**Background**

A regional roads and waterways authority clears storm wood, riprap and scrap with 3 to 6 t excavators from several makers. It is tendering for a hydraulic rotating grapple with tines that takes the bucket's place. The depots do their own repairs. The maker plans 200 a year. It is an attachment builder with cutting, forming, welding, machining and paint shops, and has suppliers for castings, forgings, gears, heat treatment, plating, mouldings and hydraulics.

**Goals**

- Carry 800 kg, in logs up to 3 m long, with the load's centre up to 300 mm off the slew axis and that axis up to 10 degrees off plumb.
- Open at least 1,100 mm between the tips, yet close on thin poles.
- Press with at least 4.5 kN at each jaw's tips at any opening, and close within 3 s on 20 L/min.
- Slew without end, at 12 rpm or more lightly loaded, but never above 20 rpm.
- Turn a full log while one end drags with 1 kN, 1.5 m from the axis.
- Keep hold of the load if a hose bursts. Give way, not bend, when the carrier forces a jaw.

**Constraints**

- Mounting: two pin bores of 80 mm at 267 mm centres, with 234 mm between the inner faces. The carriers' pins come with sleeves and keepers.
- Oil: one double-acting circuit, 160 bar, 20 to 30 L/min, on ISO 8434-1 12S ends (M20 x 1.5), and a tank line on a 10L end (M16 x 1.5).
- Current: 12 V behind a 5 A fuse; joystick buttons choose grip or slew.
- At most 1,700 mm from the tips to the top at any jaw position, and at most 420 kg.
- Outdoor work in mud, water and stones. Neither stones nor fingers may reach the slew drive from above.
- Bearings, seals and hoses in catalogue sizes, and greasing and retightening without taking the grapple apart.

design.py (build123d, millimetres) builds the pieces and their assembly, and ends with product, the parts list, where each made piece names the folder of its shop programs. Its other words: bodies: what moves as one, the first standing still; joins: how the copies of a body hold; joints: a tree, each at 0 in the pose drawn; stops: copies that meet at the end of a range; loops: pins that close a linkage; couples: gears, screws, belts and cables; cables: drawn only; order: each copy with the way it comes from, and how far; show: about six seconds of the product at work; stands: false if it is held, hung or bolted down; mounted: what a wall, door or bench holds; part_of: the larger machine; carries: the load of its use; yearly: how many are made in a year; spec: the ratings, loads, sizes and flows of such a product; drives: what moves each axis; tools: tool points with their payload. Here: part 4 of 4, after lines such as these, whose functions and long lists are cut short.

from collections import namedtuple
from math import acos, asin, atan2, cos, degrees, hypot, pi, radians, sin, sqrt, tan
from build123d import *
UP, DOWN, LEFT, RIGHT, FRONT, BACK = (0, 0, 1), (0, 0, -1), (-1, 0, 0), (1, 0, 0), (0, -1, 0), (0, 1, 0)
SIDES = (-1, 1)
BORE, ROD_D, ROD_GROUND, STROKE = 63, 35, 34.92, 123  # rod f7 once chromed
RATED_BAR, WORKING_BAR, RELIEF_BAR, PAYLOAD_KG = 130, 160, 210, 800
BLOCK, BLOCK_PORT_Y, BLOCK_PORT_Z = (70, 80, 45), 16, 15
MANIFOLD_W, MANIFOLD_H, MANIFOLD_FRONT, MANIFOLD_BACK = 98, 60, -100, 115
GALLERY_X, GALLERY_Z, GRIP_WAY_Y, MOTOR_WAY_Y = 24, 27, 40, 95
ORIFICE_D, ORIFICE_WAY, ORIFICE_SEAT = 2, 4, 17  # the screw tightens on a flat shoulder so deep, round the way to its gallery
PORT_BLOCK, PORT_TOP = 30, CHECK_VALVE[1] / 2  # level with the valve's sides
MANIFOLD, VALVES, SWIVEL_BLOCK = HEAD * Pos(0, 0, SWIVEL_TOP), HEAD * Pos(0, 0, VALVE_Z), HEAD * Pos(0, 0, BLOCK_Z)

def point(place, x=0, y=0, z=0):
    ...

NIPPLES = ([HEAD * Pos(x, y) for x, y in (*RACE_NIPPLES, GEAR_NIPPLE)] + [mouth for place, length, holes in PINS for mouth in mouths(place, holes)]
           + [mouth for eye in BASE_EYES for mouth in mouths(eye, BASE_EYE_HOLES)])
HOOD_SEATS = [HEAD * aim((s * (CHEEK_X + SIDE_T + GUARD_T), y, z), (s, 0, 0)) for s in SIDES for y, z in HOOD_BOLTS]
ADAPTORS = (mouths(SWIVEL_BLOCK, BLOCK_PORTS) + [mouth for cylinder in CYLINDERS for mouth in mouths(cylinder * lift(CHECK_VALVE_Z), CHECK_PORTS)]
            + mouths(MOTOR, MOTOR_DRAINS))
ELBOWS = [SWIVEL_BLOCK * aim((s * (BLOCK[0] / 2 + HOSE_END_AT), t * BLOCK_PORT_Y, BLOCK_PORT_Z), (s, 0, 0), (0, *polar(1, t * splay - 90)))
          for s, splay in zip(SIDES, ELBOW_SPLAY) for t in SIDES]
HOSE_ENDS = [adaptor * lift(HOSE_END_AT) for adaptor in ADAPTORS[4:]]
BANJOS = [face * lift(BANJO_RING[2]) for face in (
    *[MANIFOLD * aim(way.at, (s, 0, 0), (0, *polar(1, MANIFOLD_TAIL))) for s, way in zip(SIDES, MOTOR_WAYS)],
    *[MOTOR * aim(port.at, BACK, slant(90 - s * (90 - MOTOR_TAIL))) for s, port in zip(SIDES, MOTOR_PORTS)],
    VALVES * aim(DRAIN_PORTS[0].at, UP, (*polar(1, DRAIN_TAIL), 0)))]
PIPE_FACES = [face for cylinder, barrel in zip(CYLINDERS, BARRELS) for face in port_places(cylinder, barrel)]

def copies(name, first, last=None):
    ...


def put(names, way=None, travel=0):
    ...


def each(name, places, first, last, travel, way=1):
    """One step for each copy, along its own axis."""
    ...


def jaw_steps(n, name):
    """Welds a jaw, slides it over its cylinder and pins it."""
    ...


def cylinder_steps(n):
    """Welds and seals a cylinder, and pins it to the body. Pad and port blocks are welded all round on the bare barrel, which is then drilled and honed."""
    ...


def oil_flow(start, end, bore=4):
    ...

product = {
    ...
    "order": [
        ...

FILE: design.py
        put("@manifold", UP, 30), put(copies("Manifold screw", 1, 4), UP, 80),
        put(copies("Port O-ring", 3, 6), UP, 10), {"put": ["Diverter valve-1"], "path": [(0, 0, 3), (14, 0, 0), (0, -450, 0)]},
        put("Pilot valve-1", FRONT, 250), put(copies("Pilot screw", 1, 4), FRONT, 60),
        put(copies("Diverter screw", 1, 4), UP, 80), put("Coil nut-1", LEFT, 80), put("Coil nut-2", RIGHT, 80),
        put(copies("Supply stud", 1, 2), RIGHT, 20), *[put([f"Coil plug-{n}", f"Plug gland-{n}"], FRONT, 30) for n in (1, 2)], put(copies("Plug screw", 1, 2), FRONT, 45),
        put("Tank stud-1", RIGHT, 20), *each("Stud adaptor", ADAPTORS, 9, 9, 20), *each("Banjo washer", BANJOS, 1, 5, 10), *each("Banjo eye", BANJOS, 1, 5, 10),
        *each("Banjo washer", 2 * BANJOS, 6, 10, 10), *each("Banjo bolt", BANJOS, 1, 5, 35), *each("Hose elbow", ELBOWS, 1, 4, 15),
        *cylinder_steps(1), *cylinder_steps(2), *each("Hose end", HOSE_ENDS, 1, 5, 15), *jaw_steps(2, "Narrow"), *jaw_steps(1, "Wide"), *each("Grease nipple", NIPPLES, 4, 9, 15),
        put("Pinion guard-1", BACK, 150), put(copies("Nose lock washer", 1, 2), BACK, 50), put(copies("Nose screw", 1, 2), BACK, 50),
        {"group": "roof", "steps": [put("Roof-1"), put("Socket tab-1", DOWN, 20), put("Socket-1", RIGHT, 20), put("Cable clamp-1", DOWN, 20), put("Clamp screw-1", DOWN, 25)]},
        {"put": ["@roof"], "path": [(0, 0, 45), (0, -500, 0)]}, put(copies("Roof washer", 1, 4), UP, 10), put(copies("Roof bolt", 1, 4), UP, 30),
        put("Motor guard-1", BACK, 150), *each("Guard washer", HOOD_SEATS, 1, 4, 10), *each("Guard bolt", HOOD_SEATS, 1, 4, 35),
    ],
    "show": [
        {"move": {"slew": 90}, "seconds": 1},
        {"move": {"wide stroke": STROKE, "narrow stroke": STROKE}, "seconds": 2},
        {"move": {"slew": 0}, "seconds": 1},
        {"move": {"wide stroke": 0, "narrow stroke": 0}, "seconds": 2},
    ],
    "carries": [{"on": [*copies("Jaw plate", 1, 4), "Middle tine-1"], "newtons": round(PAYLOAD_KG * 9.81)}],
    "stands": False,
    "mounted": copies("Cheek", 1, 2),  # the carrier's two pins hold them by their four bosses
    "part_of": "excavator",
    "spec": {
        "grams": 370000,
        "volts": 12,
        "watts": 30,
        "flows": [oil_flow(point(MANIFOLD, 0, s * GRIP_WAY_Y, MANIFOLD_H - 5), point(SWIVEL_BLOCK, 15, s * BLOCK_PORT_Y, BLOCK_PORT_Z)) for s in SIDES]
        + [oil_flow(point(MANIFOLD, s * GALLERY_X, 0, MANIFOLD_H - 2), point(MANIFOLD, s * (GALLERY_X + 10), MOTOR_WAY_Y, GALLERY_Z), ORIFICE_D) for s in SIDES]
        + [oil_flow(point(valve, z=-14), point(barrel, z=BORE / 2 - 1.5 - PORT_TOP)) for valve, barrel in zip(PIPE_FACES[::2], PIPE_FACES[1::2])],
        "loads": [{"in": f"Barrel-{n}", "bar": RELIEF_BAR} for n in (1, 2)],
    },
}
